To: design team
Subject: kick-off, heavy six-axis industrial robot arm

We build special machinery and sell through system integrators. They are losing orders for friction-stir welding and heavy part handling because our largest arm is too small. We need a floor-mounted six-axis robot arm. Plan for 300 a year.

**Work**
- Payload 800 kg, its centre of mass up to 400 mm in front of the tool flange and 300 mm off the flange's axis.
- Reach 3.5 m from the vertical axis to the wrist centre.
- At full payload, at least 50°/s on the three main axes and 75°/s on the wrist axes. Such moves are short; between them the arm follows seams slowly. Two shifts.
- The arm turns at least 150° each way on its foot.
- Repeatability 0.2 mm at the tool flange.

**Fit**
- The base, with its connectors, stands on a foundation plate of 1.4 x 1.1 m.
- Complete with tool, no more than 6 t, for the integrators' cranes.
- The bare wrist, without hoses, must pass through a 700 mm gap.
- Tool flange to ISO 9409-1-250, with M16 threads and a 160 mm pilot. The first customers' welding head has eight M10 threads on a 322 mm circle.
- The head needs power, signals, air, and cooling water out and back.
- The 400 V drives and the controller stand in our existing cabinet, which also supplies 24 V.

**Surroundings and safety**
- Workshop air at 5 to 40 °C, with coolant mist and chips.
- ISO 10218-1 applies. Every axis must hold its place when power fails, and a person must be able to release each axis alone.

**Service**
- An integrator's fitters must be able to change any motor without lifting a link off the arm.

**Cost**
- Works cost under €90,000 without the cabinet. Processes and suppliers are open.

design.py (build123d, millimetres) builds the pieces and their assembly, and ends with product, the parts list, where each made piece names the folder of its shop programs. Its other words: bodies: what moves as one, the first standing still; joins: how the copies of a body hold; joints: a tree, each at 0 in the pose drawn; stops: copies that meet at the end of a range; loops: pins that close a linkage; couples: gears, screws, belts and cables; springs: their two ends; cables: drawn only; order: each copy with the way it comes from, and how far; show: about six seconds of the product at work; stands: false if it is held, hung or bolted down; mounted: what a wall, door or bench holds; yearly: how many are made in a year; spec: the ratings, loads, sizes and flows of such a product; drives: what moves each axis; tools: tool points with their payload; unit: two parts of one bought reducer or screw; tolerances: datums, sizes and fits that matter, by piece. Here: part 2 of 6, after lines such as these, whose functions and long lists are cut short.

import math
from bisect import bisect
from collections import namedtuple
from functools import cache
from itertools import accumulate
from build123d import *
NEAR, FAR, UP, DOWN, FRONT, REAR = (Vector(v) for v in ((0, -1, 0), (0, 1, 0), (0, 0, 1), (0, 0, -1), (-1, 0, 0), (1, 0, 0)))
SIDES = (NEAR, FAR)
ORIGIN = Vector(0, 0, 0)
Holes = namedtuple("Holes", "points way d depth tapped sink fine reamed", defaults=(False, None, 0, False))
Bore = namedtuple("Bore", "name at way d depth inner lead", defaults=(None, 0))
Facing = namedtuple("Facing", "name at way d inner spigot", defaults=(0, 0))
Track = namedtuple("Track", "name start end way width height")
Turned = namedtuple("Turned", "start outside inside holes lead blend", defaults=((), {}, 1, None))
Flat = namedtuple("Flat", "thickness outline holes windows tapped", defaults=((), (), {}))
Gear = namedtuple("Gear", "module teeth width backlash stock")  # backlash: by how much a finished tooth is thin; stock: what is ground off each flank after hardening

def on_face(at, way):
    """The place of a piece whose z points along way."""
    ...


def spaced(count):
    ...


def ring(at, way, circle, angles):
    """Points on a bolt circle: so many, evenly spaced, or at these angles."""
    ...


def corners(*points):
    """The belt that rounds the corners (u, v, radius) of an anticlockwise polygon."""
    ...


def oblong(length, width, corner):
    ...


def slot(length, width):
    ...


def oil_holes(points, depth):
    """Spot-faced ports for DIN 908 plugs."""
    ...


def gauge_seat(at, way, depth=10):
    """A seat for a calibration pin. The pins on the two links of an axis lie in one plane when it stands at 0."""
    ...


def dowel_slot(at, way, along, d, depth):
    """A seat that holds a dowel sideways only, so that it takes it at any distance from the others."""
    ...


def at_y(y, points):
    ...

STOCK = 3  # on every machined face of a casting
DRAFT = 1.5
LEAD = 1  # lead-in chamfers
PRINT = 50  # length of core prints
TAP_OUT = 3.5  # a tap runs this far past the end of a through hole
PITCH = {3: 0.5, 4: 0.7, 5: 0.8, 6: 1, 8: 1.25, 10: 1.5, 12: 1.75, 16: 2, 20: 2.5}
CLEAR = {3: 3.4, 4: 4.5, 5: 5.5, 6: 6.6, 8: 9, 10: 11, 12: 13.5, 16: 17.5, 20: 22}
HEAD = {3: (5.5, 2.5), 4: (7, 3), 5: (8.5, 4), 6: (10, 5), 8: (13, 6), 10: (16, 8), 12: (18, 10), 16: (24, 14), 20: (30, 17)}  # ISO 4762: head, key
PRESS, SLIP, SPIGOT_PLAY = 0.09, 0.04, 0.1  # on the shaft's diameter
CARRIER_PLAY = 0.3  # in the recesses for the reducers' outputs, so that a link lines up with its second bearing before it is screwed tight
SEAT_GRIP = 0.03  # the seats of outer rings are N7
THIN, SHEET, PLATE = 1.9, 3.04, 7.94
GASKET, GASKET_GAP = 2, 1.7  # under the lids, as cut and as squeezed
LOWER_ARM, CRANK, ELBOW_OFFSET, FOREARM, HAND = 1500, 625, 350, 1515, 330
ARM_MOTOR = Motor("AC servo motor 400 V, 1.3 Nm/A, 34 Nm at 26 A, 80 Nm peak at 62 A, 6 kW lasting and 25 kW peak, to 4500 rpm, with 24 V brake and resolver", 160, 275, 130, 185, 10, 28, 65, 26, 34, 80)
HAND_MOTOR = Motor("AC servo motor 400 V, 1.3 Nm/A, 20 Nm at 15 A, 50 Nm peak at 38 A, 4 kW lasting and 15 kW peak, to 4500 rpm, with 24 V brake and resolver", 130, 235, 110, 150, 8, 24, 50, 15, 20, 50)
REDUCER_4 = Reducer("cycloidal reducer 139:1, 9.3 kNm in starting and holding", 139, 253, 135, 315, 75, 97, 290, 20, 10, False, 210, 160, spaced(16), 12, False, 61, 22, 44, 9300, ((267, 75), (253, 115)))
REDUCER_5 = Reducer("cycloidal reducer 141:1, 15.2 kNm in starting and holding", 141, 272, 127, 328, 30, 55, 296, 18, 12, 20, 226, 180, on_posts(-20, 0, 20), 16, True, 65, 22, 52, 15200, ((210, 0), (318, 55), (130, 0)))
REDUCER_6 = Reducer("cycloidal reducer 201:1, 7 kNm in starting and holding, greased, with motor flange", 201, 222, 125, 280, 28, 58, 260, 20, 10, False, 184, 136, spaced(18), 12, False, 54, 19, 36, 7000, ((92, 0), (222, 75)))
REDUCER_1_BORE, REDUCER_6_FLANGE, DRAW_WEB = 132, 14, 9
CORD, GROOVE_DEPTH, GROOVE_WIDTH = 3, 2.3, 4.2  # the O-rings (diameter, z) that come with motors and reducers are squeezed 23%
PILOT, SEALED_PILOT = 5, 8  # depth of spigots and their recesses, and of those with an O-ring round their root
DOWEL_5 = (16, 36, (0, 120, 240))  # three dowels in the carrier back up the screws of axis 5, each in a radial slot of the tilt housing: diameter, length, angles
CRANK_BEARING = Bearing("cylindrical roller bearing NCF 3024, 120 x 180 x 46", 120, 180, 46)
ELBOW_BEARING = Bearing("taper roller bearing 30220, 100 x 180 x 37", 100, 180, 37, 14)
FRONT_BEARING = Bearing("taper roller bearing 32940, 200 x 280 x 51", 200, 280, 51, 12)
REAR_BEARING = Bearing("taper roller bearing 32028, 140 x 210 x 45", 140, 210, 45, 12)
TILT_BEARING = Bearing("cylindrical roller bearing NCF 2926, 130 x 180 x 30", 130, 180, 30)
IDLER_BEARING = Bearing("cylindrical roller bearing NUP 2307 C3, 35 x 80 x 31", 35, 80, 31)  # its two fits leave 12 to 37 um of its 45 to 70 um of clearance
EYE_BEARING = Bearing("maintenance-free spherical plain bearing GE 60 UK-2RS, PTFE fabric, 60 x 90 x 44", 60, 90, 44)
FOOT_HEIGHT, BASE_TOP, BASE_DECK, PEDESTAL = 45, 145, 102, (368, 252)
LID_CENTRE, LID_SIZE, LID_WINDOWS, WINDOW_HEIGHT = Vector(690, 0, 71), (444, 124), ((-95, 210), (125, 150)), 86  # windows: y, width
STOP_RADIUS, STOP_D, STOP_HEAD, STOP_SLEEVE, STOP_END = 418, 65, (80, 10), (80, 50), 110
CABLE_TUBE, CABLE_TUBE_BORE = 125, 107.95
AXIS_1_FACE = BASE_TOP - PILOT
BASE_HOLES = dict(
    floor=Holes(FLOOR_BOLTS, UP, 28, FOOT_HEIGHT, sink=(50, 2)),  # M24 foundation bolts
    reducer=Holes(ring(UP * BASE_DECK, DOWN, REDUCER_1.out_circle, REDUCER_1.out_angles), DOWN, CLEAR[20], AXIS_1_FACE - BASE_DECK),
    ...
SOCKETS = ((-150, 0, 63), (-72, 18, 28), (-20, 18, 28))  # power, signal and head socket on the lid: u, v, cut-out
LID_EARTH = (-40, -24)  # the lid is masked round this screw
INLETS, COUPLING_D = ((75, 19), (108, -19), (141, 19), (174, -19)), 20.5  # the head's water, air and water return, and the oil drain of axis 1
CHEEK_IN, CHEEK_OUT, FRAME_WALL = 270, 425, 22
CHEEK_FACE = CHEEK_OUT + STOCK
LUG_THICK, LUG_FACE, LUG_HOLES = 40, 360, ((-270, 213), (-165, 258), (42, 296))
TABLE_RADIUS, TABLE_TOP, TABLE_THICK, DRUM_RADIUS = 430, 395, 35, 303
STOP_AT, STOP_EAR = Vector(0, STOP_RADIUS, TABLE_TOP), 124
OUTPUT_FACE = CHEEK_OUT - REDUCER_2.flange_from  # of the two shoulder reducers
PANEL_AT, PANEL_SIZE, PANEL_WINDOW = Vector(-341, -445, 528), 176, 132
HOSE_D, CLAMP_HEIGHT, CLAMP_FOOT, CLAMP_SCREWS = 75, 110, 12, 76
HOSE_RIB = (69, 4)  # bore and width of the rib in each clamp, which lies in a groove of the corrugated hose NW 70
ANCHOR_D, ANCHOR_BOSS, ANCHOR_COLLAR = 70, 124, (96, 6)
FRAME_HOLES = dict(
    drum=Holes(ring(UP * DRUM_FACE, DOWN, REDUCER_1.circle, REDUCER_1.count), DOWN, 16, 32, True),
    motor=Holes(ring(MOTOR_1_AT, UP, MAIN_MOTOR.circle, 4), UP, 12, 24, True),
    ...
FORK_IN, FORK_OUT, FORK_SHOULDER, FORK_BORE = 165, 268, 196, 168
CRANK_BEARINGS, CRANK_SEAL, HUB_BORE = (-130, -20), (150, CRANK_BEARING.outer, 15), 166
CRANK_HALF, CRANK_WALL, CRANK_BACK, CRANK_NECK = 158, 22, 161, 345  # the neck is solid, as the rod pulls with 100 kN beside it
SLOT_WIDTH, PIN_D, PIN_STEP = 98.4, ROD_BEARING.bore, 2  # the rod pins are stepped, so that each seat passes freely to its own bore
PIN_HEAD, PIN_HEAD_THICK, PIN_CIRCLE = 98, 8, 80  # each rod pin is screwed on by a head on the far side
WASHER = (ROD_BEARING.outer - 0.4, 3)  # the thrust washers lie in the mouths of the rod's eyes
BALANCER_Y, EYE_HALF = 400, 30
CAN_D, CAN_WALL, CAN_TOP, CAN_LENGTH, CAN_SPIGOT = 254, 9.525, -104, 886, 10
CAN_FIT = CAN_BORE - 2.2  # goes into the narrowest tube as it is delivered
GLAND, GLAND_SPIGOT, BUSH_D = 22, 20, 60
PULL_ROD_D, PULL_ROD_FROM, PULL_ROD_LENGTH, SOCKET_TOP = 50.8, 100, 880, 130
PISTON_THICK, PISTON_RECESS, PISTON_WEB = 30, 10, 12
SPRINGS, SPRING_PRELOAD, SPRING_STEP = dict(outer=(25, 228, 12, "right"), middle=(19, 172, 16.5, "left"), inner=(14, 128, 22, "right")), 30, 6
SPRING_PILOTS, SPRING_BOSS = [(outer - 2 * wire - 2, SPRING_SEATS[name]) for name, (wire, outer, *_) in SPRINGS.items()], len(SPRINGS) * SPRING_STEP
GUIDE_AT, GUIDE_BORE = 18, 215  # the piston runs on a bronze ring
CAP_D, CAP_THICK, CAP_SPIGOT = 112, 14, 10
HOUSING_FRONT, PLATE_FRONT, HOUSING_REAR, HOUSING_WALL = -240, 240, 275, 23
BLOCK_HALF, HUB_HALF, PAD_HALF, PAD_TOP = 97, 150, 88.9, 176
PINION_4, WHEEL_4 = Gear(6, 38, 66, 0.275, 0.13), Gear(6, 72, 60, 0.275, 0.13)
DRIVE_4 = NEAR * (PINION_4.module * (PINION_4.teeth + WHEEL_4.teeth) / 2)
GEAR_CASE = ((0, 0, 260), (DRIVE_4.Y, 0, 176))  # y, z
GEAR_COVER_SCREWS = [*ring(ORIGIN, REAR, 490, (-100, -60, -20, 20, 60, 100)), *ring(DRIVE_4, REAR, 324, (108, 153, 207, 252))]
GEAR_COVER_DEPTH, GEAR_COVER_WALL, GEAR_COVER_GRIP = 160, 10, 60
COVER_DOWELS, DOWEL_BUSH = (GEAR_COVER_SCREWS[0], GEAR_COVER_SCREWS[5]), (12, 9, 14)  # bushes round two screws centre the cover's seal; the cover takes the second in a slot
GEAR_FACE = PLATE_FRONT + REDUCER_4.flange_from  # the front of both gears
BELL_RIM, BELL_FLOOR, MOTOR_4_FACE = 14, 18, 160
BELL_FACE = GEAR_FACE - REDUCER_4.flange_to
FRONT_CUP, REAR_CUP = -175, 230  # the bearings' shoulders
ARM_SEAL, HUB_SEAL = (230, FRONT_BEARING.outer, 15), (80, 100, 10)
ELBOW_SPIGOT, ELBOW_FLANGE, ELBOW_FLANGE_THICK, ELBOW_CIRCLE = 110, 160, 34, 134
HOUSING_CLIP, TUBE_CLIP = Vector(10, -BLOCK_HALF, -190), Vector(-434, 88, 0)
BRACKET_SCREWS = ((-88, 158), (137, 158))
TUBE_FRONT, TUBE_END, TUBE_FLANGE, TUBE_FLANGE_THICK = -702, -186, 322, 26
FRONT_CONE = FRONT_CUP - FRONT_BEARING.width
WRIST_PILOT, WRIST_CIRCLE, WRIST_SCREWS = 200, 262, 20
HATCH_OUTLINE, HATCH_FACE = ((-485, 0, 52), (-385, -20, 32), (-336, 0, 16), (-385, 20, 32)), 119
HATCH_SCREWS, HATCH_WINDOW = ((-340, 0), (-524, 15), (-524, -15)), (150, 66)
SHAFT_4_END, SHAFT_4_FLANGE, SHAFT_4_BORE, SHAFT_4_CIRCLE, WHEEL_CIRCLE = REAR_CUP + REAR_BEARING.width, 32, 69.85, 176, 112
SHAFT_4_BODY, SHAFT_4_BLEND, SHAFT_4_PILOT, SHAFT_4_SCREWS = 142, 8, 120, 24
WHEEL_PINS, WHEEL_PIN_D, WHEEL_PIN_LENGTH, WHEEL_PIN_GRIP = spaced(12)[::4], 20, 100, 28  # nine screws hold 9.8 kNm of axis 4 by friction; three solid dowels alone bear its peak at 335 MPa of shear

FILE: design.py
WHEEL_PIN_REACH = WHEEL_PIN_LENGTH - WHEEL_PIN_GRIP - (GEAR_FACE - SHAFT_4_END)
SHIM = 2  # chosen to preload the taper bearings
WHEEL_SCREWS = [a for a in spaced(12) if a not in WHEEL_PINS]
TUBE_TURNING = (  # what the lathe takes off the casting: radius, x
    ((0, TUBE_FRONT - 10), (170, TUBE_FRONT - 10), (170, TUBE_FRONT), (WRIST_PILOT / 2 + LEAD, TUBE_FRONT), (WRIST_PILOT / 2, TUBE_FRONT + LEAD), (WRIST_PILOT / 2, TUBE_FRONT + PILOT + 1), (0, TUBE_FRONT + PILOT + 1)),
    ((120, TUBE_FRONT + TUBE_FLANGE_THICK), (170, TUBE_FRONT + TUBE_FLANGE_THICK), (170, TUBE_FRONT + TUBE_FLANGE_THICK + 11), (120, TUBE_FRONT + TUBE_FLANGE_THICK + 11)),
    ((0, TUBE_END), (FRONT_BEARING.bore / 2 - LEAD, TUBE_END), (FRONT_BEARING.bore / 2 + 0.015, TUBE_END - LEAD), (FRONT_BEARING.bore / 2 + 0.015, FRONT_CONE), (ARM_SEAL[0] / 2 - LEAD, FRONT_CONE), (ARM_SEAL[0] / 2, FRONT_CONE - LEAD),
     (ARM_SEAL[0] / 2, HOUSING_FRONT - 4), (170, HOUSING_FRONT - 4), (170, TUBE_END + 10), (0, TUBE_END + 10)),
    ((0, TUBE_END - 10), (SHAFT_4_PILOT / 2, TUBE_END - 10), (SHAFT_4_PILOT / 2, TUBE_END - GROOVE_DEPTH), (SHAFT_4_PILOT / 2 + GROOVE_WIDTH, TUBE_END - GROOVE_DEPTH), (SHAFT_4_PILOT / 2 + GROOVE_WIDTH, TUBE_END + 1), (0, TUBE_END + 1)))
TUBE_HOLES = dict(
    wrist=Holes(ring(REAR * (TUBE_FRONT + TUBE_FLANGE_THICK), REAR, WRIST_CIRCLE, WRIST_SCREWS), REAR, CLEAR[12], TUBE_FLANGE_THICK),
    shaft=Holes(ring(REAR * TUBE_END, REAR, SHAFT_4_CIRCLE, SHAFT_4_SCREWS), REAR, 12, 27, True),
    gauge=gauge_seat((-274, 0, -157), DOWN),
    harness=Holes([TUBE_CLIP], NEAR, 8, 14, True),
    hatch=Holes(at_y(-HATCH_FACE, HATCH_SCREWS), NEAR, 6, 12, True))

# ---------------------------------------------------------------- wrist: x runs rearward from axis 5
WRIST_REAR, WRIST_GAP, WRIST_FACE, WRIST_WALL = FOREARM + TUBE_FRONT, 153, 245, 20
WRIST_CONE = ((340, 186), (450, 197), (630, 193), (790, 166), (WRIST_REAR + PILOT + STOCK, 166))
OVAL = ((-28, 0, 142), (40, -4, 192), (400, 120, 312), (562, 0, 170), (400, -120, 312), (40, 4, 192))
SHORT_OVAL = ((-28, 0, 142), (40, -4, 192), (330, 120, 312), (490, 0, 168), (330, -120, 312), (40, 4, 192))
BULGE_OUTLINE = ((-55, -184, 28), (20, -190, 52), (170, -170, 70), (260, -145, 40))
FORK_ROOT, GEAR_ROOM_FLOOR, RIM = 340, 192, 32
# The fork's root is bevelled, so that the head clears it at 130 degrees.
WRIST_GAP_OUTLINE = ((-200, -290, 20), (423, -290, 20), (423, -250, 20), (440, -84, -100), (440, 84, -100), (423, 250, 20), (423, 290, 20), (-200, 290, 20))
WRIST_ROOM = ((470, 150), (560, 174), (630, 173), (765, 148), (778, 135), (778, 88), (WRIST_REAR + PRINT, 88))
TILT_HALF = 100
REDUCER_5_FACE, CASE_SINK = TILT_HALF - PILOT + REDUCER_5.flange_to, (20, 57)
PINION_5, IDLER_5, WHEEL_5 = (Gear(3, teeth, width, 0.18, 0.08) for teeth, width in ((42, 32), (96, 31), (84, 32)))  # ahead of the reducer, their play is 0.14 arcmin at the axis
IDLER_AT = REAR * (IDLER_5.module * (IDLER_5.teeth + WHEEL_5.teeth) / 2)
MOTOR_5_AT = IDLER_AT + REAR * (IDLER_5.module * (IDLER_5.teeth + PINION_5.teeth) / 2)
GEAR_5_FACE = GEAR_ROOM_FLOOR + ARM_MOTOR.shaft_length - PINION_5.width + 1
MOTOR_PLATE, MOTOR_PLATE_THICK, MOTOR_PLATE_PILOT, MOTOR_PLATE_CIRCLE = 272, 16, 220, 251
IDLER_SHOULDER, IDLER_CIRCLE, IDLER_WASHER = 4, 98, (24, 8.4, 2)  # the idler's bearing lies between a shoulder and three washers
STUB_FROM, STUB_BEARING, STUB_CIRCLE, STUB_BORE = TILT_HALF - PILOT, 175, 96, 50
# The tilt bearing runs in grease between two lip seals. The nipple's way ends on one side of the rollers and the vent's on the other
STUB_SEAL, STUB_HEAD_SEAL, STUB_ANGLES = (TILT_BEARING.bore, 160, 12), (150, TILT_BEARING.outer, 12), range(0, 360, 60)
STUB_HEAD, STUB_SEAT, STUB_END, STUB_SINK = STUB_BEARING + TILT_BEARING.width, 221, 222, (20, 12)
COVER_HEIGHT, COVER_GRIP = 40, 12
COVER_SCREWS = ((-152, 0), (713, 0), *[(x, s * z) for s in (-1, 1) for x, z in ((-80, 132), (62, 176), (207, 175), (351, 173), (497, 164), (640, 130))])
SHORT_COVER_SCREWS = ((-152, 0), (639, 0), *[(x, s * z) for s in (-1, 1) for x, z in ((-80, 132), (110, 176), (330, 173), (545, 139))])
WRIST_SEATS = [
    *[Facing("COVER FACE", side * WRIST_FACE, side, oval) for side, oval in zip(SIDES, (OVAL, SHORT_OVAL))],
    Bore("REDUCER RELIEF", NEAR * WRIST_FACE, NEAR, REDUCER_5.circle - 12, CASE_SINK[1], REDUCER_5.body - 10),
    Bore("REDUCER SEAT", NEAR * (WRIST_FACE - CASE_SINK[1]), NEAR, REDUCER_5.body, 45),
    Facing("IDLER PIN FACE", IDLER_AT + NEAR * GEAR_ROOM_FLOOR, NEAR, 70),
    Bore("IDLER PIN SEAT", IDLER_AT + NEAR * GEAR_ROOM_FLOOR, NEAR, IDLER_BEARING.bore, 30, 0),
    Facing("MOTOR PLATE SEAT", MOTOR_5_AT + NEAR * GEAR_ROOM_FLOOR, NEAR, MOTOR_PLATE + 4, MOTOR_PLATE_PILOT - 10),
    Bore("MOTOR PLATE PILOT", MOTOR_5_AT + NEAR * GEAR_ROOM_FLOOR, NEAR, MOTOR_PLATE_PILOT, 30),
    Facing("O-RING STEP", MOTOR_5_AT + NEAR * (GEAR_ROOM_FLOOR - GROOVE_DEPTH), NEAR, MOTOR_PLATE_PILOT + 2 * GROOVE_WIDTH, MOTOR_PLATE_PILOT - 10),
    Bore("TILT BEARING SEAT", FAR * STUB_SEAT, FAR, TILT_BEARING.outer - SEAT_GRIP, STUB_SEAT - STUB_BEARING, STUB_SEAL[1] - 10, LEAD),
    Bore("SEAL SEAT", FAR * STUB_BEARING, FAR, STUB_SEAL[1], STUB_BEARING - WRIST_GAP + 2),
    Facing("TUBE FACE", REAR * WRIST_REAR, REAR, 344, WRIST_PILOT - SPIGOT_PLAY, PILOT),
    Track("NOSE FLATS", Vector(-170, -240, 0), Vector(-170, 240, 0), FRONT, 70, 6),  # it stands on these while its tube face is cut
    Track("REDUCER FACE", Vector(172, 62.5 - REDUCER_5_FACE, -190), Vector(172, 62.5 - REDUCER_5_FACE, 190), FRONT, 125, 348)]
REDUCER_5_MOUTH = Bore("REDUCER LEAD-IN", NEAR * REDUCER_5_FACE, FAR, REDUCER_5.body, STOCK, None, 1.5)  # the reducer enters from the fork
WRIST_HOLES = dict(
    near=Holes(at_y(-WRIST_FACE, COVER_SCREWS), NEAR, 8, 16, True),
    far=Holes(at_y(WRIST_FACE, SHORT_COVER_SCREWS), FAR, 8, 16, True),
    reducer=Holes(ring(NEAR * WRIST_FACE, NEAR, REDUCER_5.circle, REDUCER_5.count), NEAR, CLEAR[12], WRIST_FACE - REDUCER_5_FACE + STOCK, sink=CASE_SINK),
    motor=Holes(ring(MOTOR_5_AT + NEAR * GEAR_ROOM_FLOOR, NEAR, MOTOR_PLATE_CIRCLE, 6), NEAR, 10, 30, True),
    tube=Holes(ring(REAR * WRIST_REAR, REAR, WRIST_CIRCLE, WRIST_SCREWS), REAR, 12, 24, True),
    **{f"clamp {k}": Holes(at_y(side.Y * (GEAR_ROOM_FLOOR + STOCK - 15 * k), ((215, 110), (215, -110))), side, 8, GEAR_ROOM_FLOOR + STOCK - WRIST_GAP + TAP_OUT, True) for k, side in enumerate(SIDES)},
    shackle=Holes(at_y(WRIST_GAP + 42, [BULGE_OUTLINE[0][:2]]), FAR, 18, 44),
    gauge=gauge_seat((-170, 200, 0), FRONT),
    clamp=Holes(ring(REAR * FORK_ROOT, FRONT, 156, 4), FRONT, 8, WRIST_WALL + TAP_OUT, True))
COVER_PLUGS = [Vector(222, y, COVER_HEIGHT) for y in (-58, 58)]
COVER_HOLES = dict(
    rim=Holes([Vector(x, y, COVER_HEIGHT) for x, y in COVER_SCREWS], UP, CLEAR[8], COVER_HEIGHT, sink=(18, COVER_HEIGHT - COVER_GRIP)),
    plugs=oil_holes(COVER_PLUGS, 20 + TAP_OUT),
    jacks=Holes([Vector(x, s * y, 26) for x, y in ((0, 168), (276, 175)) for s in (-1, 1)], UP, 6, 26 + TAP_OUT, True),  # to push the cover off its sealant
    mounts=Holes([Vector(141, y, COVER_HEIGHT) for y in (-47, 47)], UP, 8, 6, True))
SHORT_COVER_HOLES = dict(rim=COVER_HOLES["rim"]._replace(points=[Vector(x, y, COVER_HEIGHT) for x, y in SHORT_COVER_SCREWS]))
COVER_SEATS, SHORT_COVER_SEATS = ([Facing("JOINT FACE", ORIGIN, DOWN, oval)] for oval in (OVAL, SHORT_OVAL))
ROUND_DOWEL, SLOT_DOWEL = (Vector(p.Y, p.Z, 0) for p in COVER_DOWELS)
GEAR_COVER_SEATS = [
    Facing("JOINT FACE", ORIGIN, DOWN, GEAR_CASE),
    dowel_slot(SLOT_DOWEL, DOWN, SLOT_DOWEL - ROUND_DOWEL, DOWEL_BUSH[0], DOWEL_BUSH[2] / 2 + 1),
    Bore("HUB SEAL SEAT", UP * GEAR_COVER_DEPTH, UP, HUB_SEAL[1], HUB_SEAL[2] + 6, 80, LEAD)]
GEAR_COVER_HOLES = dict(rim=Holes([Vector(p.Y, p.Z, GEAR_COVER_DEPTH) for p in GEAR_COVER_SCREWS], UP, CLEAR[8], GEAR_COVER_DEPTH, sink=(15, GEAR_COVER_DEPTH - GEAR_COVER_GRIP)),
                        dowel=Holes([ROUND_DOWEL], DOWN, DOWEL_BUSH[0], DOWEL_BUSH[2] / 2 + 1, reamed=True),
                        level=Holes([Vector(DRIVE_4.Y - GEAR_CASE[1][2] + 0.8, 0, 26)], FRONT, 8, GEAR_COVER_WALL + TAP_OUT, True),
                        plugs=oil_holes([Vector(0, y, GEAR_COVER_DEPTH) for y in (-160, 160)], 20))
GEAR_COVER_NOTCHES = [Track("SCREW NOTCH", at, at + Vector(at.X - DRIVE_4.Y * (at.X < DRIVE_4.Y), at.Y).normalized() * 16, UP, 14.5, 50)  # open each counterbore through the cover's round shoulder
                      for p in GEAR_COVER_HOLES["rim"].points for at in [p + DOWN * 60]]

# ---------------------------------------------------------------- tilt housing, tool flange and head
AXIS_6_FACE = -290
TILT_FACE, TILT_FLANGE, TILT_NECK, TILT_HUB = AXIS_6_FACE + REDUCER_6.flange_to, 16, 242, 128
TILT_TOP, TILT_POCKET = 124, (HAND_MOTOR.square + 14, HAND_MOTOR.square + 8)
TILT_OUTLINE = ((-20, -110, 98), (20, -110, 98), (0, 0.01, TILT_HUB), (72, 107, 20), (-72, 107, 20), (0, 0, TILT_HUB))
MOTOR_6_FACE = AXIS_6_FACE + REDUCER_6.length + REDUCER_6_FLANGE
TILT_DOWELS = Holes(ring(NEAR * STUB_FROM, NEAR, REDUCER_5.out_circle, DOWEL_5[2]), NEAR, DOWEL_5[0], DOWEL_5[1] / 2)
TILT_SEATS = [
    Facing("LID FACE", UP * TILT_TOP, UP, 290, 120),
    Facing("REDUCER 5 FACE", NEAR * TILT_HALF, NEAR, 276, REDUCER_5.carrier - 10),
    Bore("REDUCER 5 PILOT", NEAR * TILT_HALF, NEAR, REDUCER_5.carrier + CARRIER_PLAY, PILOT, 90, LEAD),
    *[dowel_slot(p, NEAR, p - NEAR * STUB_FROM, TILT_DOWELS.d, TILT_DOWELS.depth + 1) for p in TILT_DOWELS.points],
    Facing("STUB FACE", FAR * TILT_HALF, FAR, 276, TILT_BEARING.bore - 10),
    Bore("STUB PILOT", FAR * TILT_HALF, FAR, TILT_BEARING.bore, PILOT, 40, LEAD),
    Facing("REDUCER 6 FACE", UP * TILT_FACE, DOWN, 292, REDUCER_6.body - 10),
    Bore("REDUCER 6 SEAT", UP * TILT_FACE, DOWN, REDUCER_6.body, MOTOR_6_FACE - TILT_FACE + 2, None, LEAD)]
TILT_HOLES = dict(
    drive=Holes(ring(NEAR * STUB_FROM, NEAR, REDUCER_5.out_circle, REDUCER_5.out_angles), NEAR, 16, 33, True),
    gauge=gauge_seat((0, REDUCER_6.flange / 2, TILT_FACE + TILT_FLANGE / 2), FAR),
    stub=Holes(ring(FAR * STUB_FROM, FAR, STUB_CIRCLE, STUB_ANGLES), FAR, 12, 31, True),
    reducer=Holes(ring(UP * TILT_FACE, DOWN, REDUCER_6.circle, REDUCER_6.count), DOWN, 10, TILT_FLANGE + TAP_OUT, True),
    lid=Holes([Vector(x, y, TILT_TOP) for x in (-40, 40) for y in (-84, 84)], UP, 6, 12, True))
TOOL_FLANGE, TOOL_PILOT, TOOL_CIRCLE = 300, 160, 250  # ISO 9409-1-250, M16
ADAPTER, ADAPTER_THICK, ADAPTER_CIRCLE = 342, 36, 322
HEAD_TOP = -HAND - ADAPTER_THICK
HEAD_MOUNT = ((0, HEAD_TOP), (176, HEAD_TOP), (176, -398), (127, -402), (127, -468), (182, -472), (182, -525), (150, -528), (150, -545), (135, -548), (135, -601), (0, -601))  # radius, z
HEAD_MOTOR = ((0, -601), (136, -601), (136, -626), (134, -628), (136, -630), (136, -770), (130, -820), (120, -865), (0, -865))
HEAD_NOSE = ((0, -865), (121, -865), (121, -884), (115, -890), (0, -890))
HEAD_TOOL = ((0, -890), (45, -890), (45, -922), (28, -930), (28, -985), (12, -995), (12, -1004), (4, -1004), (3, -1012), (0, -1012))

# ---------------------------------------------------------------- hose package, in the arm housing's frame
RAIL_SIZE, RAIL_WALL = (746, 2 * PAD_HALF, 50.8), 9.525
AT_RAIL = Pos(-277, 0, 345) * Rot(0, -5, 0)
RAIL_SCREWS, RAIL_CLAMPS, RAIL_CLAMP_Y = (192, 312), (-320, 297), 45
# The rear holder rides on two rods. As the wrist turns it pays the hose's loop out through the front holder, and two springs draw it back.
GUIDE_BLOCK, CARRIAGE, END_BLOCK = (100, 76.2, 31.75), (100, 76.2, 28.575), (26, 76.2, 31.75)
GUIDE_ROD, GUIDE_ROD_Y, GUIDE_ROD_GRIP, GUIDE_BUSH, HOSE_TRAVEL = 15.875, 24, 15, (19, 15.95, 25), 350
RETURN_SPRING = (2, 24, 60, 640)  # wire, outside, coils, free length: together 60 N at rest and 240 N drawn out
GUIDE_FROM, GUIDE_TO = RAIL_CLAMPS[0] + GUIDE_BLOCK[0] / 2, RAIL_CLAMPS[1] + CARRIAGE[0] / 2
GUIDE_ROD_LENGTH, RETURN_LENGTH = GUIDE_TO - GUIDE_FROM + 2 * GUIDE_ROD_GRIP, GUIDE_TO - GUIDE_FROM - CARRIAGE[0]

AT_GUIDE = AT_RAIL * Pos(0, RAIL_CLAMP_Y, (RAIL_SIZE[2] + GUIDE_BLOCK[2]) / 2)
GUIDE_BLOCK_HOLES = dict(rods=Holes([REAR * GUIDE_BLOCK[0] / 2 + side * GUIDE_ROD_Y for side in SIDES], REAR, 16, GUIDE_ROD_GRIP - 0.9),
                         screws=Holes([Vector(s * CLAMP_SCREWS / 2, 0, GUIDE_BLOCK[2] / 2) for s in (-1, 1)], UP, CLEAR[8], GUIDE_BLOCK[2]))
END_BLOCK_HOLES = dict(rods=Holes([FRONT * END_BLOCK[0] / 2 + side * GUIDE_ROD_Y for side in SIDES], FRONT, 16, GUIDE_ROD_GRIP - 0.9),
                       screws=Holes([Vector(0, y, END_BLOCK[2] / 2) for y in (-8, 8)], UP, CLEAR[6], END_BLOCK[2]))
CARRIAGE_HOLES = dict(bushes=Holes([REAR * CARRIAGE[0] / 2 + side * GUIDE_ROD_Y for side in SIDES], REAR, GUIDE_BUSH[0], CARRIAGE[0] + 1, reamed=True),
                      screws=Holes([Vector(s * CLAMP_SCREWS / 2, 0, CARRIAGE[2] / 2) for s in (-1, 1)], UP, 8, 16, True))
RAIL_HOLES = dict(
    top=Holes([Vector(RAIL_CLAMPS[0] + s * CLAMP_SCREWS / 2, RAIL_CLAMP_Y, RAIL_SIZE[2] / 2) for s in (-1, 1)], UP, 8, RAIL_WALL + TAP_OUT, True),
    end=Holes([Vector(GUIDE_TO + END_BLOCK[0] / 2, RAIL_CLAMP_Y + p.Y, RAIL_SIZE[2] / 2) for p in END_BLOCK_HOLES["screws"].points], UP, 6, RAIL_WALL + TAP_OUT, True),
    stop=Holes([Vector(GUIDE_TO - CARRIAGE[0] - HOSE_TRAVEL - HEAD[8][0] / 2, RAIL_CLAMP_Y, RAIL_SIZE[2] / 2)], UP, 8, RAIL_WALL + TAP_OUT, True),
    **{f"side {k}": Holes([REAR * x + side * PAD_HALF for x in RAIL_SCREWS], side, 8, RAIL_WALL + TAP_OUT, True) for k, side in enumerate(SIDES)})
RAIL_GROOVES = [Track("GROOVE", FRONT * (RAIL_SIZE[0] / 2 + 10) + side * (PAD_HALF - 2), REAR * 120 + side * (PAD_HALF - 2), side, 14.287, 4) for side in SIDES]  # they end under the side plates
END_CLAMP = (-160, 592)
PLATE_FOOT = ((-168, 186, 10), (-106, 140, 14), (156, 140, 14), (150, 225, 20), (66, 424, 14))
SIDE_PLATE = corners(*PLATE_FOOT, (-150, 404, 14))
MAST_PLATE = corners(*PLATE_FOOT, (-118, 408, 20), (-138, 530, 30), (-104, 575, 8), (-104, 612, 10), (-216, 612, 10), (-216, 575, 8), (-182, 530, 30), (-196, 360, 20))
PLATE_WINDOW = corners((-80, 190, 12), (60, 190, 12), (45, 245, 12), (-70, 245, 12))
COUPLING_X, COUPLING_Y, COUPLINGS = -174, -140, (354, 301, 250)
COUPLING_SCREWS = ((-130, 275), (-130, 325))
LINE_PORT, LINE_PORT_D, LINE_GUIDE_SCREWS = (190, 290), 88, ((128, 192), (128, 222))  # the lines cross the arm through this guide
FRAME_CLAMP, SIDE_CLAMP = (-695, 640), (105, 215)
HOSE_Y, END_CLAMP_Y = CHEEK_FACE + PLATE + CLAMP_HEIGHT, -PAD_HALF - PLATE - CLAMP_HEIGHT
HOSE_RING_ANGLE, HOSE_RING_RADIUS, HOSE_RING_SCREWS, HOSE_POST = 135, 340, 94, 50  # the hose leaves its ring outside the wrist's covers
RING_D, RING_HEIGHT, RING_SLIT, RING_GRIP = 112, 45, 2, 14  # two screws across the slit draw the ring's halves shut on the hose
RING_SPOTS = [Vector(s * HOSE_RING_SCREWS / 2, RING_SLIT / 2, RING_HEIGHT / 2) for s in (-1, 1)]
RING_HOLES = dict(post=Holes([Vector(0, HOSE_RING_SCREWS / 2, RING_HEIGHT)], UP, 7, RING_HEIGHT), thread=Holes(RING_SPOTS[:1], NEAR, 6, 11, True), screw=Holes(RING_SPOTS[1:], NEAR, CLEAR[6], RING_GRIP))
RING_POCKET = Track("SCREW POCKET", *[RING_SPOTS[1] + Vector(x, RING_GRIP) for x in (18, 0)], FAR, 11.113, 28)
RING_PORT, RING_PORT_D = HOSE_RING_RADIUS - 14, 64

# ---------------------------------------------------------------- turned pieces
EYE_FROM, EYE_TO = BALANCER_Y - EYE_BEARING.width / 2, BALANCER_Y + EYE_BEARING.width / 2
NUT_FROM, NUT_WIDTH, NUT_PITCH, NECK_D = FORK_SHOULDER + ELBOW_BEARING.width, 18, 2, 80
ELBOW_SEAL, JOURNAL = (NECK_D, 100, 10), 0.03  # bearing journals are ground this much over
CRANK_NUT_FROM, CRANK_NUT = CRANK_BEARINGS[1] + CRANK_BEARING.width, (CRANK_BEARING.bore, 155, 20)  # KM 24
KEYS = {24: (8, 3), 28: (8, 3), 38: (10, 3)}  # DIN 6885: width, height above the shaft
EYE_END = ((NECK_D, EYE_FROM), (EYE_BEARING.bore - SLIP, EYE_TO - 0.5))
CAP_THREAD, CAP_FACE = Holes([UP * (EYE_TO - 0.5)], UP, 12, 26, True), EYE_TO + CAP_SPIGOT
ANCHOR_FROM = CHEEK_IN + CAP_SPIGOT + 2


def wheel_holes(z, way, depth):
    return {name: Holes(ring(UP * z, UP, WHEEL_CIRCLE, angles), way, d, depth, reamed=name == "pins") for name, angles, d in (("screws", WHEEL_SCREWS, CLEAR[16]), ("pins", WHEEL_PINS, WHEEL_PIN_D))}


def grease_way(name, side, d, z):
    """A thread in the tilt stub's head, drilled on to z, where a cross hole from the diameter d meets it."""
    mouth = [side * STUB_CIRCLE / 2 + UP * STUB_END]
    return {name: Holes(mouth, UP, 8, 13, True), f"{name} way": Holes(mouth, UP, 5, STUB_END - z + 6), f"{name} cross hole": Holes([side * d / 2 + UP * z], side, 3, (d - STUB_CIRCLE) / 2 - 1)}


TURNED = dict(
    cable_tube=Turned(BASE_DECK, ((CABLE_TUBE + PRESS, AXIS_1_FACE - PILOT), (CABLE_TUBE, TABLE_TOP + 20)), ((CABLE_TUBE_BORE, TABLE_TOP + 20),)),
    stop_pin=Turned(STOP_END - STOP_AT.Z, ((STOP_D - SLIP, -40), (STOP_D + 0.05, 0), STOP_HEAD)),
    crank_shaft=Turned(2 - OUTPUT_FACE, ((CRANK_BEARING.bore + PRESS, -CRANK_BACK), (CRANK_SEAL[0], CRANK_BEARINGS[0] - 2), (136, CRANK_BEARINGS[0]), (CRANK_BEARING.bore + JOURNAL, CRANK_NUT_FROM - 6),
                                         (116.8, CRANK_NUT_FROM - 2), (CRANK_BEARING.bore, CRANK_NUT_FROM + CRANK_NUT[2] + 3))),
    crank_spacer=Turned(CRANK_BEARINGS[0] + CRANK_BEARING.width, ((136, CRANK_BEARINGS[1]),), ((CRANK_BEARING.bore + 0.3, CRANK_BEARINGS[1]),)),
    **{name: Turned(2 - half, ((PIN_D - PIN_STEP - 1, -80), (PIN_D - PIN_STEP + 0.04, -47), (PIN_D + 0.02, SLOT_WIDTH / 2 + 1), (PIN_D + PIN_STEP + 0.04, half), (PIN_HEAD, half + PIN_HEAD_THICK)), (),
                    dict(head=Holes(ring(UP * (half + PIN_HEAD_THICK), UP, PIN_CIRCLE, 3), UP, CLEAR[8], PIN_HEAD_THICK), puller=Holes([UP * (half + PIN_HEAD_THICK)], UP, 20, 36, True),
                         centre=Holes([UP * (2 - half)], DOWN, 25, 0)))
       for name, half in (("crank_pin", CRANK_HALF), ("lever_pin", BLOCK_HALF))},
    elbow_shaft=Turned(HUB_HALF - 50, ((ELBOW_SPIGOT - SPIGOT_PLAY, HUB_HALF), (ELBOW_FLANGE, HUB_HALF + ELBOW_FLANGE_THICK), (ELBOW_BEARING.bore + JOURNAL, NUT_FROM - 6), (96.8, NUT_FROM - 2),
                                       (ELBOW_BEARING.bore, NUT_FROM + NUT_WIDTH + 1), *EYE_END), (),
                       dict(flange=Holes(ring(UP * (HUB_HALF + ELBOW_FLANGE_THICK), UP, ELBOW_CIRCLE, 8), UP, CLEAR[12], ELBOW_FLANGE_THICK, sink=(20, 13)), cap=CAP_THREAD)),
    elbow_cap=Turned(FORK_OUT - 13, ((ELBOW_BEARING.outer + 0.06, FORK_OUT),), ((ELBOW_SEAL[1], FORK_OUT),),  # its two threads also take a puller
                     {name: Holes(ring(UP * FORK_OUT, UP, 132, (angle,)), UP, 8, 13 + TAP_OUT, True) for name, angle in (("grease", 0), ("vent", 180))}),
    balancer_pin=Turned(ANCHOR_FROM, ((ANCHOR_D + PRESS, LUG_FACE), (ANCHOR_COLLAR[0], LUG_FACE + ANCHOR_COLLAR[1]), *EYE_END), (), dict(cap=CAP_THREAD, keeper=CAP_THREAD._replace(points=[UP * ANCHOR_FROM], way=DOWN))),
    balancer_cap=Turned(EYE_TO, ((ANCHOR_D - 0.4, CAP_FACE), (CAP_D, CAP_FACE + CAP_THICK)), ((CLEAR[12], CAP_FACE + 2), (20, CAP_FACE + CAP_THICK))),
    gland=Turned(-GLAND, ((CAN_D - 1, 0), (CAN_FIT, GLAND_SPIGOT), *[(d, GLAND_SPIGOT + seat + SPRING_STEP) for d, seat in SPRING_PILOTS]), ((BUSH_D, GLAND_SPIGOT + SPRING_BOSS),)),
    piston=Turned(-SPRING_BOSS, (*[(d, -seat) for d, seat in SPRING_PILOTS[::-1]], (CAN_FIT - 2, GUIDE_AT), (GUIDE_BORE + PRESS, PISTON_THICK)),
                  ((PULL_ROD_D + 0.1, PISTON_RECESS - SPRING_BOSS), (CLEAR[20], PISTON_WEB), (34, PISTON_THICK))),
    guide_ring=Turned(GUIDE_AT, ((CAN_FIT, PISTON_THICK),), ((GUIDE_BORE, PISTON_THICK),)),
    motor_bell=Turned(0, ((REDUCER_4.flange, BELL_RIM), (270, BELL_FACE - MOTOR_4_FACE)), ((REDUCER_4.body + SLIP, BELL_FACE - MOTOR_4_FACE - BELL_FLOOR), (ARM_MOTOR.pilot, BELL_FACE - MOTOR_4_FACE)),
                      dict(rim=Holes(ring(UP * BELL_RIM, UP, REDUCER_4.circle, REDUCER_4.count), UP, CLEAR[10], BELL_RIM), motor=Holes(ring(UP * (BELL_FACE - MOTOR_4_FACE), UP, ARM_MOTOR.circle, 4), UP, 10, BELL_FLOOR + TAP_OUT, True),
                           plugs=oil_holes(ring(UP * (BELL_FACE - MOTOR_4_FACE), UP, 212, (90, 270)), BELL_FLOOR + TAP_OUT)._replace(sink=None))),
    arm_shaft=Turned(TUBE_END - SEALED_PILOT, ((SHAFT_4_PILOT - SPIGOT_PLAY, TUBE_END), (FRONT_BEARING.bore - SLIP, TUBE_END + SHAFT_4_FLANGE), (SHAFT_4_BODY, REAR_CUP - 4), (REAR_BEARING.bore + JOURNAL, SHAFT_4_END)),
                     ((SHAFT_4_BORE, SHAFT_4_END - SEALED_PILOT - 1), (HUB_SEAL[0], SHAFT_4_END - GROOVE_DEPTH), (HUB_SEAL[0] + 2 * GROOVE_WIDTH, SHAFT_4_END)),
                     dict(flange=Holes(ring(UP * TUBE_END, DOWN, SHAFT_4_CIRCLE, SHAFT_4_SCREWS), DOWN, CLEAR[12], SHAFT_4_FLANGE), wheel=Holes(ring(UP * SHAFT_4_END, UP, WHEEL_CIRCLE, WHEEL_SCREWS), UP, 16, 36, True),
                          pins=Holes(ring(UP * SHAFT_4_END, UP, WHEEL_CIRCLE, WHEEL_PINS), UP, WHEEL_PIN_D, WHEEL_PIN_GRIP + 1, reamed=True)), blend=(TUBE_END + SHAFT_4_FLANGE, SHAFT_4_BLEND)),
    wheel_hub=Turned(SHAFT_4_END - SEALED_PILOT, ((HUB_SEAL[0] - SLIP, SHAFT_4_END), (REAR_BEARING.bore - 0.5, SHAFT_4_END + SHIM), (162, GEAR_FACE), (HUB_SEAL[0] - SLIP, HOUSING_REAR + GEAR_COVER_DEPTH)), ((60.325, HOUSING_REAR + GEAR_COVER_DEPTH),),
                     wheel_holes(SHAFT_4_END, DOWN, GEAR_FACE - SHAFT_4_END)),
    idler_pin=Turned(-29, ((IDLER_BEARING.bore + 0.06, 0), (46, GEAR_5_FACE - GEAR_ROOM_FLOOR), (IDLER_BEARING.bore + 0.01, GEAR_5_FACE - GEAR_ROOM_FLOOR + 30)), (),
                     dict(end=Holes([UP * (GEAR_5_FACE - GEAR_ROOM_FLOOR + 30)], UP, 8, 26, True))),
    motor_plate=Turned(-SEALED_PILOT, ((MOTOR_PLATE_PILOT - SPIGOT_PLAY, 0), (MOTOR_PLATE, MOTOR_PLATE_THICK)), ((ARM_MOTOR.pilot, MOTOR_PLATE_THICK),),
                       dict(rim=Holes(ring(UP * MOTOR_PLATE_THICK, UP, MOTOR_PLATE_CIRCLE, 6), UP, CLEAR[10], MOTOR_PLATE_THICK), motor=Holes(ring(UP * MOTOR_PLATE_THICK, UP, ARM_MOTOR.circle, 4), UP, 10, MOTOR_PLATE_THICK + SEALED_PILOT + TAP_OUT, True))),
    tilt_stub=Turned(STUB_FROM, ((TILT_BEARING.bore - SPIGOT_PLAY, STUB_BEARING), (TILT_BEARING.bore + JOURNAL, STUB_HEAD), (STUB_HEAD_SEAL[0], STUB_END)), ((STUB_BORE, STUB_END),),
                     dict(screws=Holes(ring(UP * STUB_END, UP, STUB_CIRCLE, STUB_ANGLES), UP, CLEAR[12], STUB_END - STUB_FROM, sink=STUB_SINK),
                          **grease_way("grease", FAR, TILT_BEARING.bore, STUB_BEARING - 3.5), **grease_way("vent", NEAR, STUB_HEAD_SEAL[0], STUB_HEAD + 3))),
    tool_flange=Turned(274, (((270, 274), 296), ((274, TOOL_FLANGE), 316), (TOOL_FLANGE, HAND)), ((228, -AXIS_6_FACE - PILOT), (REDUCER_6.carrier + SPIGOT_PLAY, -AXIS_6_FACE), (0, HAND - 8), (TOOL_PILOT, HAND)),
                       dict(carrier=Holes(ring(UP * (HAND - 8), UP, REDUCER_6.out_circle, REDUCER_6.out_angles), UP, CLEAR[12], 32, sink=(20, 13)),
                            tool=Holes(ring(UP * HAND, UP, TOOL_CIRCLE, 12), UP, 16, 22, True), dowel=Holes(ring(UP * HAND, UP, TOOL_CIRCLE, (0,)), UP, 12, 15, reamed=True),
                            gauge=gauge_seat((0, -TOOL_FLANGE / 2, HAND - 7), NEAR))),
    adapter=Turned(HAND - PILOT, ((TOOL_PILOT - SPIGOT_PLAY, HAND), (ADAPTER, -HEAD_TOP)), ((100, -HEAD_TOP),),
                   dict(flange=Holes(ring(DOWN * HEAD_TOP, UP, TOOL_CIRCLE, 12), UP, CLEAR[16], ADAPTER_THICK, sink=(26, 19)), head=Holes(ring(DOWN * HEAD_TOP, UP, ADAPTER_CIRCLE, 8), UP, CLEAR[10], ADAPTER_THICK))),
    hose_ring=Turned(0, ((RING_D, RING_HEIGHT),), ((HOSE_D, (RING_HEIGHT - HOSE_RIB[1]) / 2), (HOSE_RIB[0], (RING_HEIGHT + HOSE_RIB[1]) / 2), (HOSE_D, RING_HEIGHT))),
    pinion_4=Turned(-PILOT, ((2 * REDUCER_4.sun + 1 - SLIP, 0), (PINION_4.module * (PINION_4.teeth + 2), PINION_4.width)), (),
                    dict(screws=Holes(ring(UP * PINION_4.width, UP, REDUCER_4.out_circle, REDUCER_4.out_angles), UP, CLEAR[12], PINION_4.width)), 0),
    wheel_4=Turned(0, ((WHEEL_4.module * (WHEEL_4.teeth + 2), WHEEL_4.width),), ((HUB_SEAL[0], WHEEL_4.width),),
                   dict(screws=wheel_holes(WHEEL_4.width, UP, WHEEL_4.width)["screws"], pins=wheel_holes(0, DOWN, WHEEL_PIN_REACH)["pins"],  # a step in each hole keeps its dowel in
                        vents=Holes(ring(UP * WHEEL_4.width, UP, WHEEL_CIRCLE, WHEEL_PINS), UP, 8, WHEEL_4.width - WHEEL_PIN_REACH)), 0),
    pinion_5=Turned(-34, ((48, 0), (PINION_5.module * (PINION_5.teeth + 2), PINION_5.width)), ((ARM_MOTOR.shaft, PINION_5.width),), lead=0),
    idler_5=Turned(0, ((IDLER_5.module * (IDLER_5.teeth + 2), IDLER_5.width), (100, IDLER_5.width + IDLER_SHOULDER)), ((IDLER_BEARING.outer - SEAT_GRIP, IDLER_5.width), (72, IDLER_5.width + IDLER_SHOULDER)),
                   dict(washers=Holes(ring(ORIGIN, DOWN, IDLER_CIRCLE, 3), DOWN, 8, 14, True)), 0),
    wheel_5=Turned(0, ((WHEEL_5.module * (WHEEL_5.teeth + 2), WHEEL_5.width),), ((ARM_MOTOR.shaft, WHEEL_5.width),), lead=0))
WHEEL_WINDOWS = (270, 6, 80)  # circle, count, diameter

# ---------------------------------------------------------------- sheet pieces and boards
BUTTONS, SERVICE_SOCKET = ((-49, 25), (-24, 25), (1, 25), (22, 0), (22, -25), (22, -50)), (-34, -38)
BOARD, BOARD_THICK, BOARD_POSTS = 120, 1.6, ((-54, -54), (54, -54), (54, 54), (-54, 54))
BOARD_GAP, PLUG_HEIGHT = 35, 11
AXIS_PLUGS = tuple((46, 40 - 16 * k) for k in range(6))  # keyed plugs on both boards, one for each axis
SUPPLY_PLUG, SPARE_PLUG, BUTTON_PLUG = (20, -50), (-20, -50), (-48, 0)  # the spare one takes the battery or the service socket
RAIL_FIXINGS = tuple(((AT_RAIL * Pos(x, 0, 0)).position.X, (AT_RAIL * Pos(x, 0, 0)).position.Z) for x in RAIL_SCREWS)
PLATE_HOLES = tuple((u, v, CLEAR[d]) for points, d in ((BRACKET_SCREWS, 10), (RAIL_FIXINGS, 8)) for u, v in points)
FLATS = dict(
    base_lid=Flat(SHEET, corners(*[(su * LID_SIZE[0] / 2, sv * LID_SIZE[1] / 2, 15) for su, sv in ((-1, -1), (1, -1), (1, 1), (-1, 1))]),
                  (*[(p.Y, p.Z - LID_CENTRE.Z, CLEAR[6]) for p in BASE_HOLES["lid"].points], (*LID_EARTH, CLEAR[8]), *[(x, y, d + 0.4) for x, y, d in SOCKETS], *[(x, y, COUPLING_D) for x, y in INLETS])),
    panel=Flat(SHEET, corners(*[(su * PANEL_SIZE / 2, sv * PANEL_SIZE / 2, 11) for su, sv in ((-1, -1), (1, -1), (1, 1), (-1, 1))]),
               (*[((p - PANEL_AT).X, (p - PANEL_AT).Z, CLEAR[6]) for p in FRAME_HOLES["panel"].points], *[(u, v, 12.4) for u, v in BUTTONS], (*SERVICE_SOCKET, 16.4), *[(u, v, CLEAR[4]) for u, v in BOARD_POSTS])),
    hatch=Flat(SHEET, HATCH_OUTLINE, tuple((u, v, CLEAR[6]) for u, v in HATCH_SCREWS)),
    tilt_lid=Flat(THIN, corners((-82, -94, 10), (82, -94, 10), (82, 94, 10), (-82, 94, 10)), tuple((p.X, p.Y, CLEAR[6]) for p in TILT_HOLES["lid"].points)),
    side_plate=Flat(PLATE, SIDE_PLATE, PLATE_HOLES, (PLATE_WINDOW,), dict(clamp=Holes([Vector(SIDE_CLAMP[0], SIDE_CLAMP[1] + s * CLAMP_SCREWS / 2, PLATE) for s in (-1, 1)], UP, 8, PLATE + TAP_OUT, True))),
    mast_plate=Flat(PLATE, MAST_PLATE, PLATE_HOLES, (PLATE_WINDOW,), dict(clamp=Holes([Vector(END_CLAMP[0] + s * CLAMP_SCREWS / 2, END_CLAMP[1], PLATE) for s in (-1, 1)], UP, 8, PLATE + TAP_OUT, True),
                                                                             bracket=Holes([Vector(u, v, PLATE) for u, v in COUPLING_SCREWS + LINE_GUIDE_SCREWS], UP, 6, PLATE + TAP_OUT, True))),
    line_guide=Flat(SHEET, corners((116, 178, 6), (215, 178, 12), (232, 252, 12), (300, 266, 10), (280, 346, 10), (128, 346, 40), (116, 240, 20)),
                    (*[(u, v, CLEAR[6]) for u, v in LINE_GUIDE_SCREWS], (*LINE_PORT, LINE_PORT_D))),
    hose_bracket=Flat(PLATE, corners((-720, 580, 12), (-420, 620, 12), (-420, 680, 12), (-720, 700, 12)), tuple((p.X, p.Z, CLEAR[8]) for p in FRAME_HOLES["bracket"].points), (),
                      dict(clamp=Holes([Vector(FRAME_CLAMP[0], FRAME_CLAMP[1] + s * CLAMP_SCREWS / 2, PLATE) for s in (-1, 1)], UP, 8, PLATE + TAP_OUT, True))),
    ring_bracket=Flat(PLATE, corners((132, -76, 4), (HOSE_RING_RADIUS + 27, -62, 12), (HOSE_RING_RADIUS + 27, 62, 12), (132, 76, 4), (160, 0, 152)),
                      (*[(p.X, p.Y, CLEAR[10]) for p in ring(ORIGIN, UP, ADAPTER_CIRCLE, (-22.5, 22.5))], *[(HOSE_RING_RADIUS, s * HOSE_RING_SCREWS / 2, CLEAR[6]) for s in (-1, 1)], (RING_PORT, 0, RING_PORT_D))),
    thrust_washer=Flat(WASHER[1], WASHER[0], ((0, 0, PIN_D + 0.6),)))
GASKET_WINDOWS = dict(base_lid=[tuple((u + y, v, r) for u, v, r in oblong(width, WINDOW_HEIGHT, 12)) for y, width in LID_WINDOWS], panel=[oblong(PANEL_WINDOW, PANEL_WINDOW, 10)],
                      hatch=[tuple((u + TUBE_CLIP.X, v, r) for u, v, r in slot(*HATCH_WINDOW))], tilt_lid=[oblong(*TILT_POCKET, 8)])
FLATS |= {f"{lid}_gasket": Flat(GASKET, FLATS[lid].outline, tuple(hole for hole in FLATS[lid].holes if hole[2] == CLEAR[6]), tuple(windows)) for lid, windows in GASKET_WINDOWS.items()}
FLATS["cable_cover_gasket"] = Flat(GASKET, SHORT_OVAL, tuple((u, v, CLEAR[8]) for u, v in SHORT_COVER_SCREWS), (tuple((u, v, r - RIM) for u, v, r in SHORT_OVAL),))
ANGLE_LEG, ANGLE_FLANGE, ANGLE_FROM, ANGLE_TO = 60, 70, 226, 378  # the couplings' bracket

# ================================================================ modelling helpers
def belt_edges(circles, inset=0):
    """The arcs and straights of a belt laid round these circles, drawn in by inset."""
    wheels = [(Vector(u, v), r - inset) for u, v, r in circles]
    normals = []
    for (a, ra), (b, rb) in zip(wheels, wheels[1:] + wheels[:1]):
        along, lean = (b - a).normalized(), (ra - rb) / (b - a).length
        normals.append(along * lean + Vector(along.Y, -along.X) * math.sqrt(1 - lean * lean))
    edges = []
    for k, ((a, ra), (b, rb)) in enumerate(zip(wheels, wheels[1:] + wheels[:1])):
        on, off = normals[k - 1], normals[k]
        edges += [Edge.make_tangent_arc(a + on * ra, Vector(-on.Y, on.X), a + off * ra), Edge.make_line(a + off * ra, b + off * rb)]
    return edges


def belt(circles, inset=0):
    return Face(Wire(belt_edges(circles, inset)))


def upright(way):
    """The sketch plane square to way: (y, z) across x, (x, z) across y, (x, y) across z."""
    return Plane.YZ if abs(way.X) > 0.9 else Plane.XZ if abs(way.Y) > 0.9 else Plane.XY


def slab(outline, at, way, height, draft=0, edge=0, inset=0):
    """An outline (a belt, or a diameter) that stands on `at` and rises along way, with draft and a rounded top edge."""
    shape = belt(outline, inset) if isinstance(outline, tuple) else Face(Wire.make_circle(outline / 2 - inset))
    with BuildPart() as block:
        extrude(Pos(at) * (upright(way) * shape), height, dir=way)
        if draft:
            sides = [f for f in block.faces() if abs(f.normal_at().dot(way)) < 0.5]
            add(block.solid().draft(sides, Plane(at, z_dir=way), draft), mode=Mode.REPLACE)
        if edge:
            fillet(block.faces().sort_by(Axis(at, way))[-1].edges(), edge)
    return block.solid()


def both_ways(outline, half, edge=0, inset=0, at=ORIGIN, draft=DRAFT):
    """A drafted body that is parted at y = 0."""
    with BuildPart() as whole:
        add([slab(outline, at, side, half, draft, edge, inset) for side in SIDES])
    return whole.solid()


def spun(profile):
    """A body of revolution about z from (radius, z) corners."""
    with BuildPart() as body:
        with BuildSketch(Plane.XZ):
            Polygon(*profile, align=None)
        revolve(axis=Axis.Z)
    return body.solid()


def barrel(rows):
    """A solid of revolution about x from (x, radius) corners."""
    return on_face(ORIGIN, REAR) * spun([(0, rows[0][0]), *[(r, x) for x, r in rows], (0, rows[-1][0])])


def peg(at, way, d, length):
    return Solid.make_cylinder(d / 2, length, Plane(on_face(at, way)))


def section(x, y0, y1, high, n):
    """A rounded outline across x, `high` to each side of z = 0; n is 2 for an ellipse and 6 for nearly square."""
    y, half, edges = (y0 + y1) / 2, (y1 - y0) / 2, []
    for z in (high, -high):
        turns = [k * math.pi / 400 for k in range(401)]
        rise = [abs(math.sin(t)) ** (2 / n) if 0 < k < 400 else 0 for k, t in enumerate(turns)]
        fine = [Vector(x, y + half * math.copysign(abs(math.cos(t)) ** (2 / n), math.cos(t)), z * r) for t, r in zip(turns, rise)]
        run = [0, *accumulate((b - a).length for a, b in zip(fine, fine[1:]))]
        spots = [(bisect(run, s := run[-1] * k / 16) - 1, s) for k in range(1, 16)]
        points = [fine[0], *(fine[i] + (fine[i + 1] - fine[i]) * ((s - run[i]) / (run[i + 1] - run[i])) for i, s in spots), fine[-1]]
        ways = [Vector(0, 0, way * z).normalized() * (run[-1] / 16) for way in (1, -1)]
        edges.append(Edge.make_spline(points, ways, parameters=list(range(17)), scale=False))
    return Wire(edges)


def even(rows):
    """Rows at even steps, on curves that pass through the given ones and never overshoot them."""
    steps = [math.hypot(b[0] - a[0], max(abs(v - u) for u, v in zip(a[1:4], b[1:4]))) for a, b in zip(rows, rows[1:])]
    rates = [[(v - u) / h for u, v in zip(a, b)] for a, b, h in zip(rows, rows[1:], steps)]
    slopes = [rates[0], *([2 * p * q / (p + q) if p * q > 0 else 0 for p, q in zip(a, b)] for a, b in zip(rates, rates[1:])), rates[-1]]
    out, count = [], min(max(round(sum(steps) / 40), 6), 40)
    for i in range(count):
        s, k = i * sum(steps) / (count - 1), 0
        while k < len(steps) - 1 and s > steps[k]:
            s, k = s - steps[k], k + 1
        t, h = s / steps[k], steps[k]
        out.append([(1 + 2 * t) * (1 - t) ** 2 * a + t * (1 - t) ** 2 * h * p + t * t * (3 - 2 * t) * b + t * t * (t - 1) * h * q for a, b, p, q in zip(rows[k], rows[k + 1], slopes[k], slopes[k + 1])])
    return out


def sculpted(rows, plane):
    """A smooth solid through rows (x, y0, y1, high, n) of that plane."""
    return Solid.make_loft([plane * section(*row) for row in even(rows)])


def seat_cut(seat):
    """What the mill takes away for a seat."""
    if isinstance(seat, Track):
        plane = upright(seat.way)
        a, b = plane.to_local_coords(ORIGIN), plane.to_local_coords(seat.end - seat.start)
        return slab(((a.X, a.Y, seat.width / 2), (b.X, b.Y, seat.width / 2)), seat.start, seat.way, seat.height)
    if isinstance(seat.d, tuple):
        return slab(seat.d, seat.at, seat.way, 2 * STOCK, inset=-8)
    r = seat.d / 2
    if isinstance(seat, Bore):
        mouth = [(r, -seat.lead), (r + seat.lead + 0.5, 0.5)] if seat.lead else [(r, 0.5)]
        return on_face(seat.at, seat.way) * spun([(0, -seat.depth), (r, -seat.depth), *mouth, (0, 0.5)])
    inner, top = seat.inner / 2, seat.spigot + 4 * STOCK
    over = [(0, top), (0, seat.spigot), (inner - LEAD, seat.spigot), (inner, seat.spigot - LEAD)] if seat.spigot else [(inner, top)]
    return on_face(seat.at, seat.way) * spun([(inner, 0), (r, 0), (r, top), *over])


def cored(seats):
    """The sand that leaves each bore with stock on its wall and floor."""
    return [peg(s.at + s.way * (STOCK + 2), -s.way, s.d - 2 * STOCK, s.depth + 2 + (0 if s.inner else STOCK + 2.5)) for s in seats if isinstance(s, Bore) and s.inner != 0]


def tap_drill(d, fine=0):
    return round(d - (fine or PITCH[d]) + 0.01, 1)


def ream_drill(d):
    return d - (0.2 if d <= 13 else 0.5)


def hole_cut(holes):
    """One hole. A blind thread has three pitches of tap drill and the drill's point under it."""
    r = holes.d / 2
    mouth = [(holes.sink[0] / 2, 1), (holes.sink[0] / 2, -holes.sink[1]), (r, -holes.sink[1])] if holes.sink else [(r, 1)]
    if holes.tapped:
        core, deep = tap_drill(holes.d, holes.fine) / 2, holes.depth + 3 * PITCH[holes.d]
        return spun([(0, 1), *mouth, (r, -holes.depth), (core, -holes.depth), (core, -deep), (0, -deep - 0.6 * core)])
    if holes.reamed:
        core = ream_drill(holes.d) / 2
        return spun([(0, 1), *mouth, (r, -holes.depth - 1), (core, -holes.depth - 1), (0, -holes.depth - 1 - 0.6 * core)])
    return spun([(0, 1), *mouth, (r, -holes.depth - 1), (0, -holes.depth - 1 - 0.6 * r * (holes.d <= 25))])


def mill(seats):
    for seat in seats:
        add(seat_cut(seat), mode=Mode.SUBTRACT)


def drill(patterns):
    add([on_face(point, holes.way) * tool for holes in patterns.values() for tool in [hole_cut(holes)] for point in holes.points], mode=Mode.SUBTRACT)


def core_out(cores):
    for core in cores:
        add(core, mode=Mode.SUBTRACT)
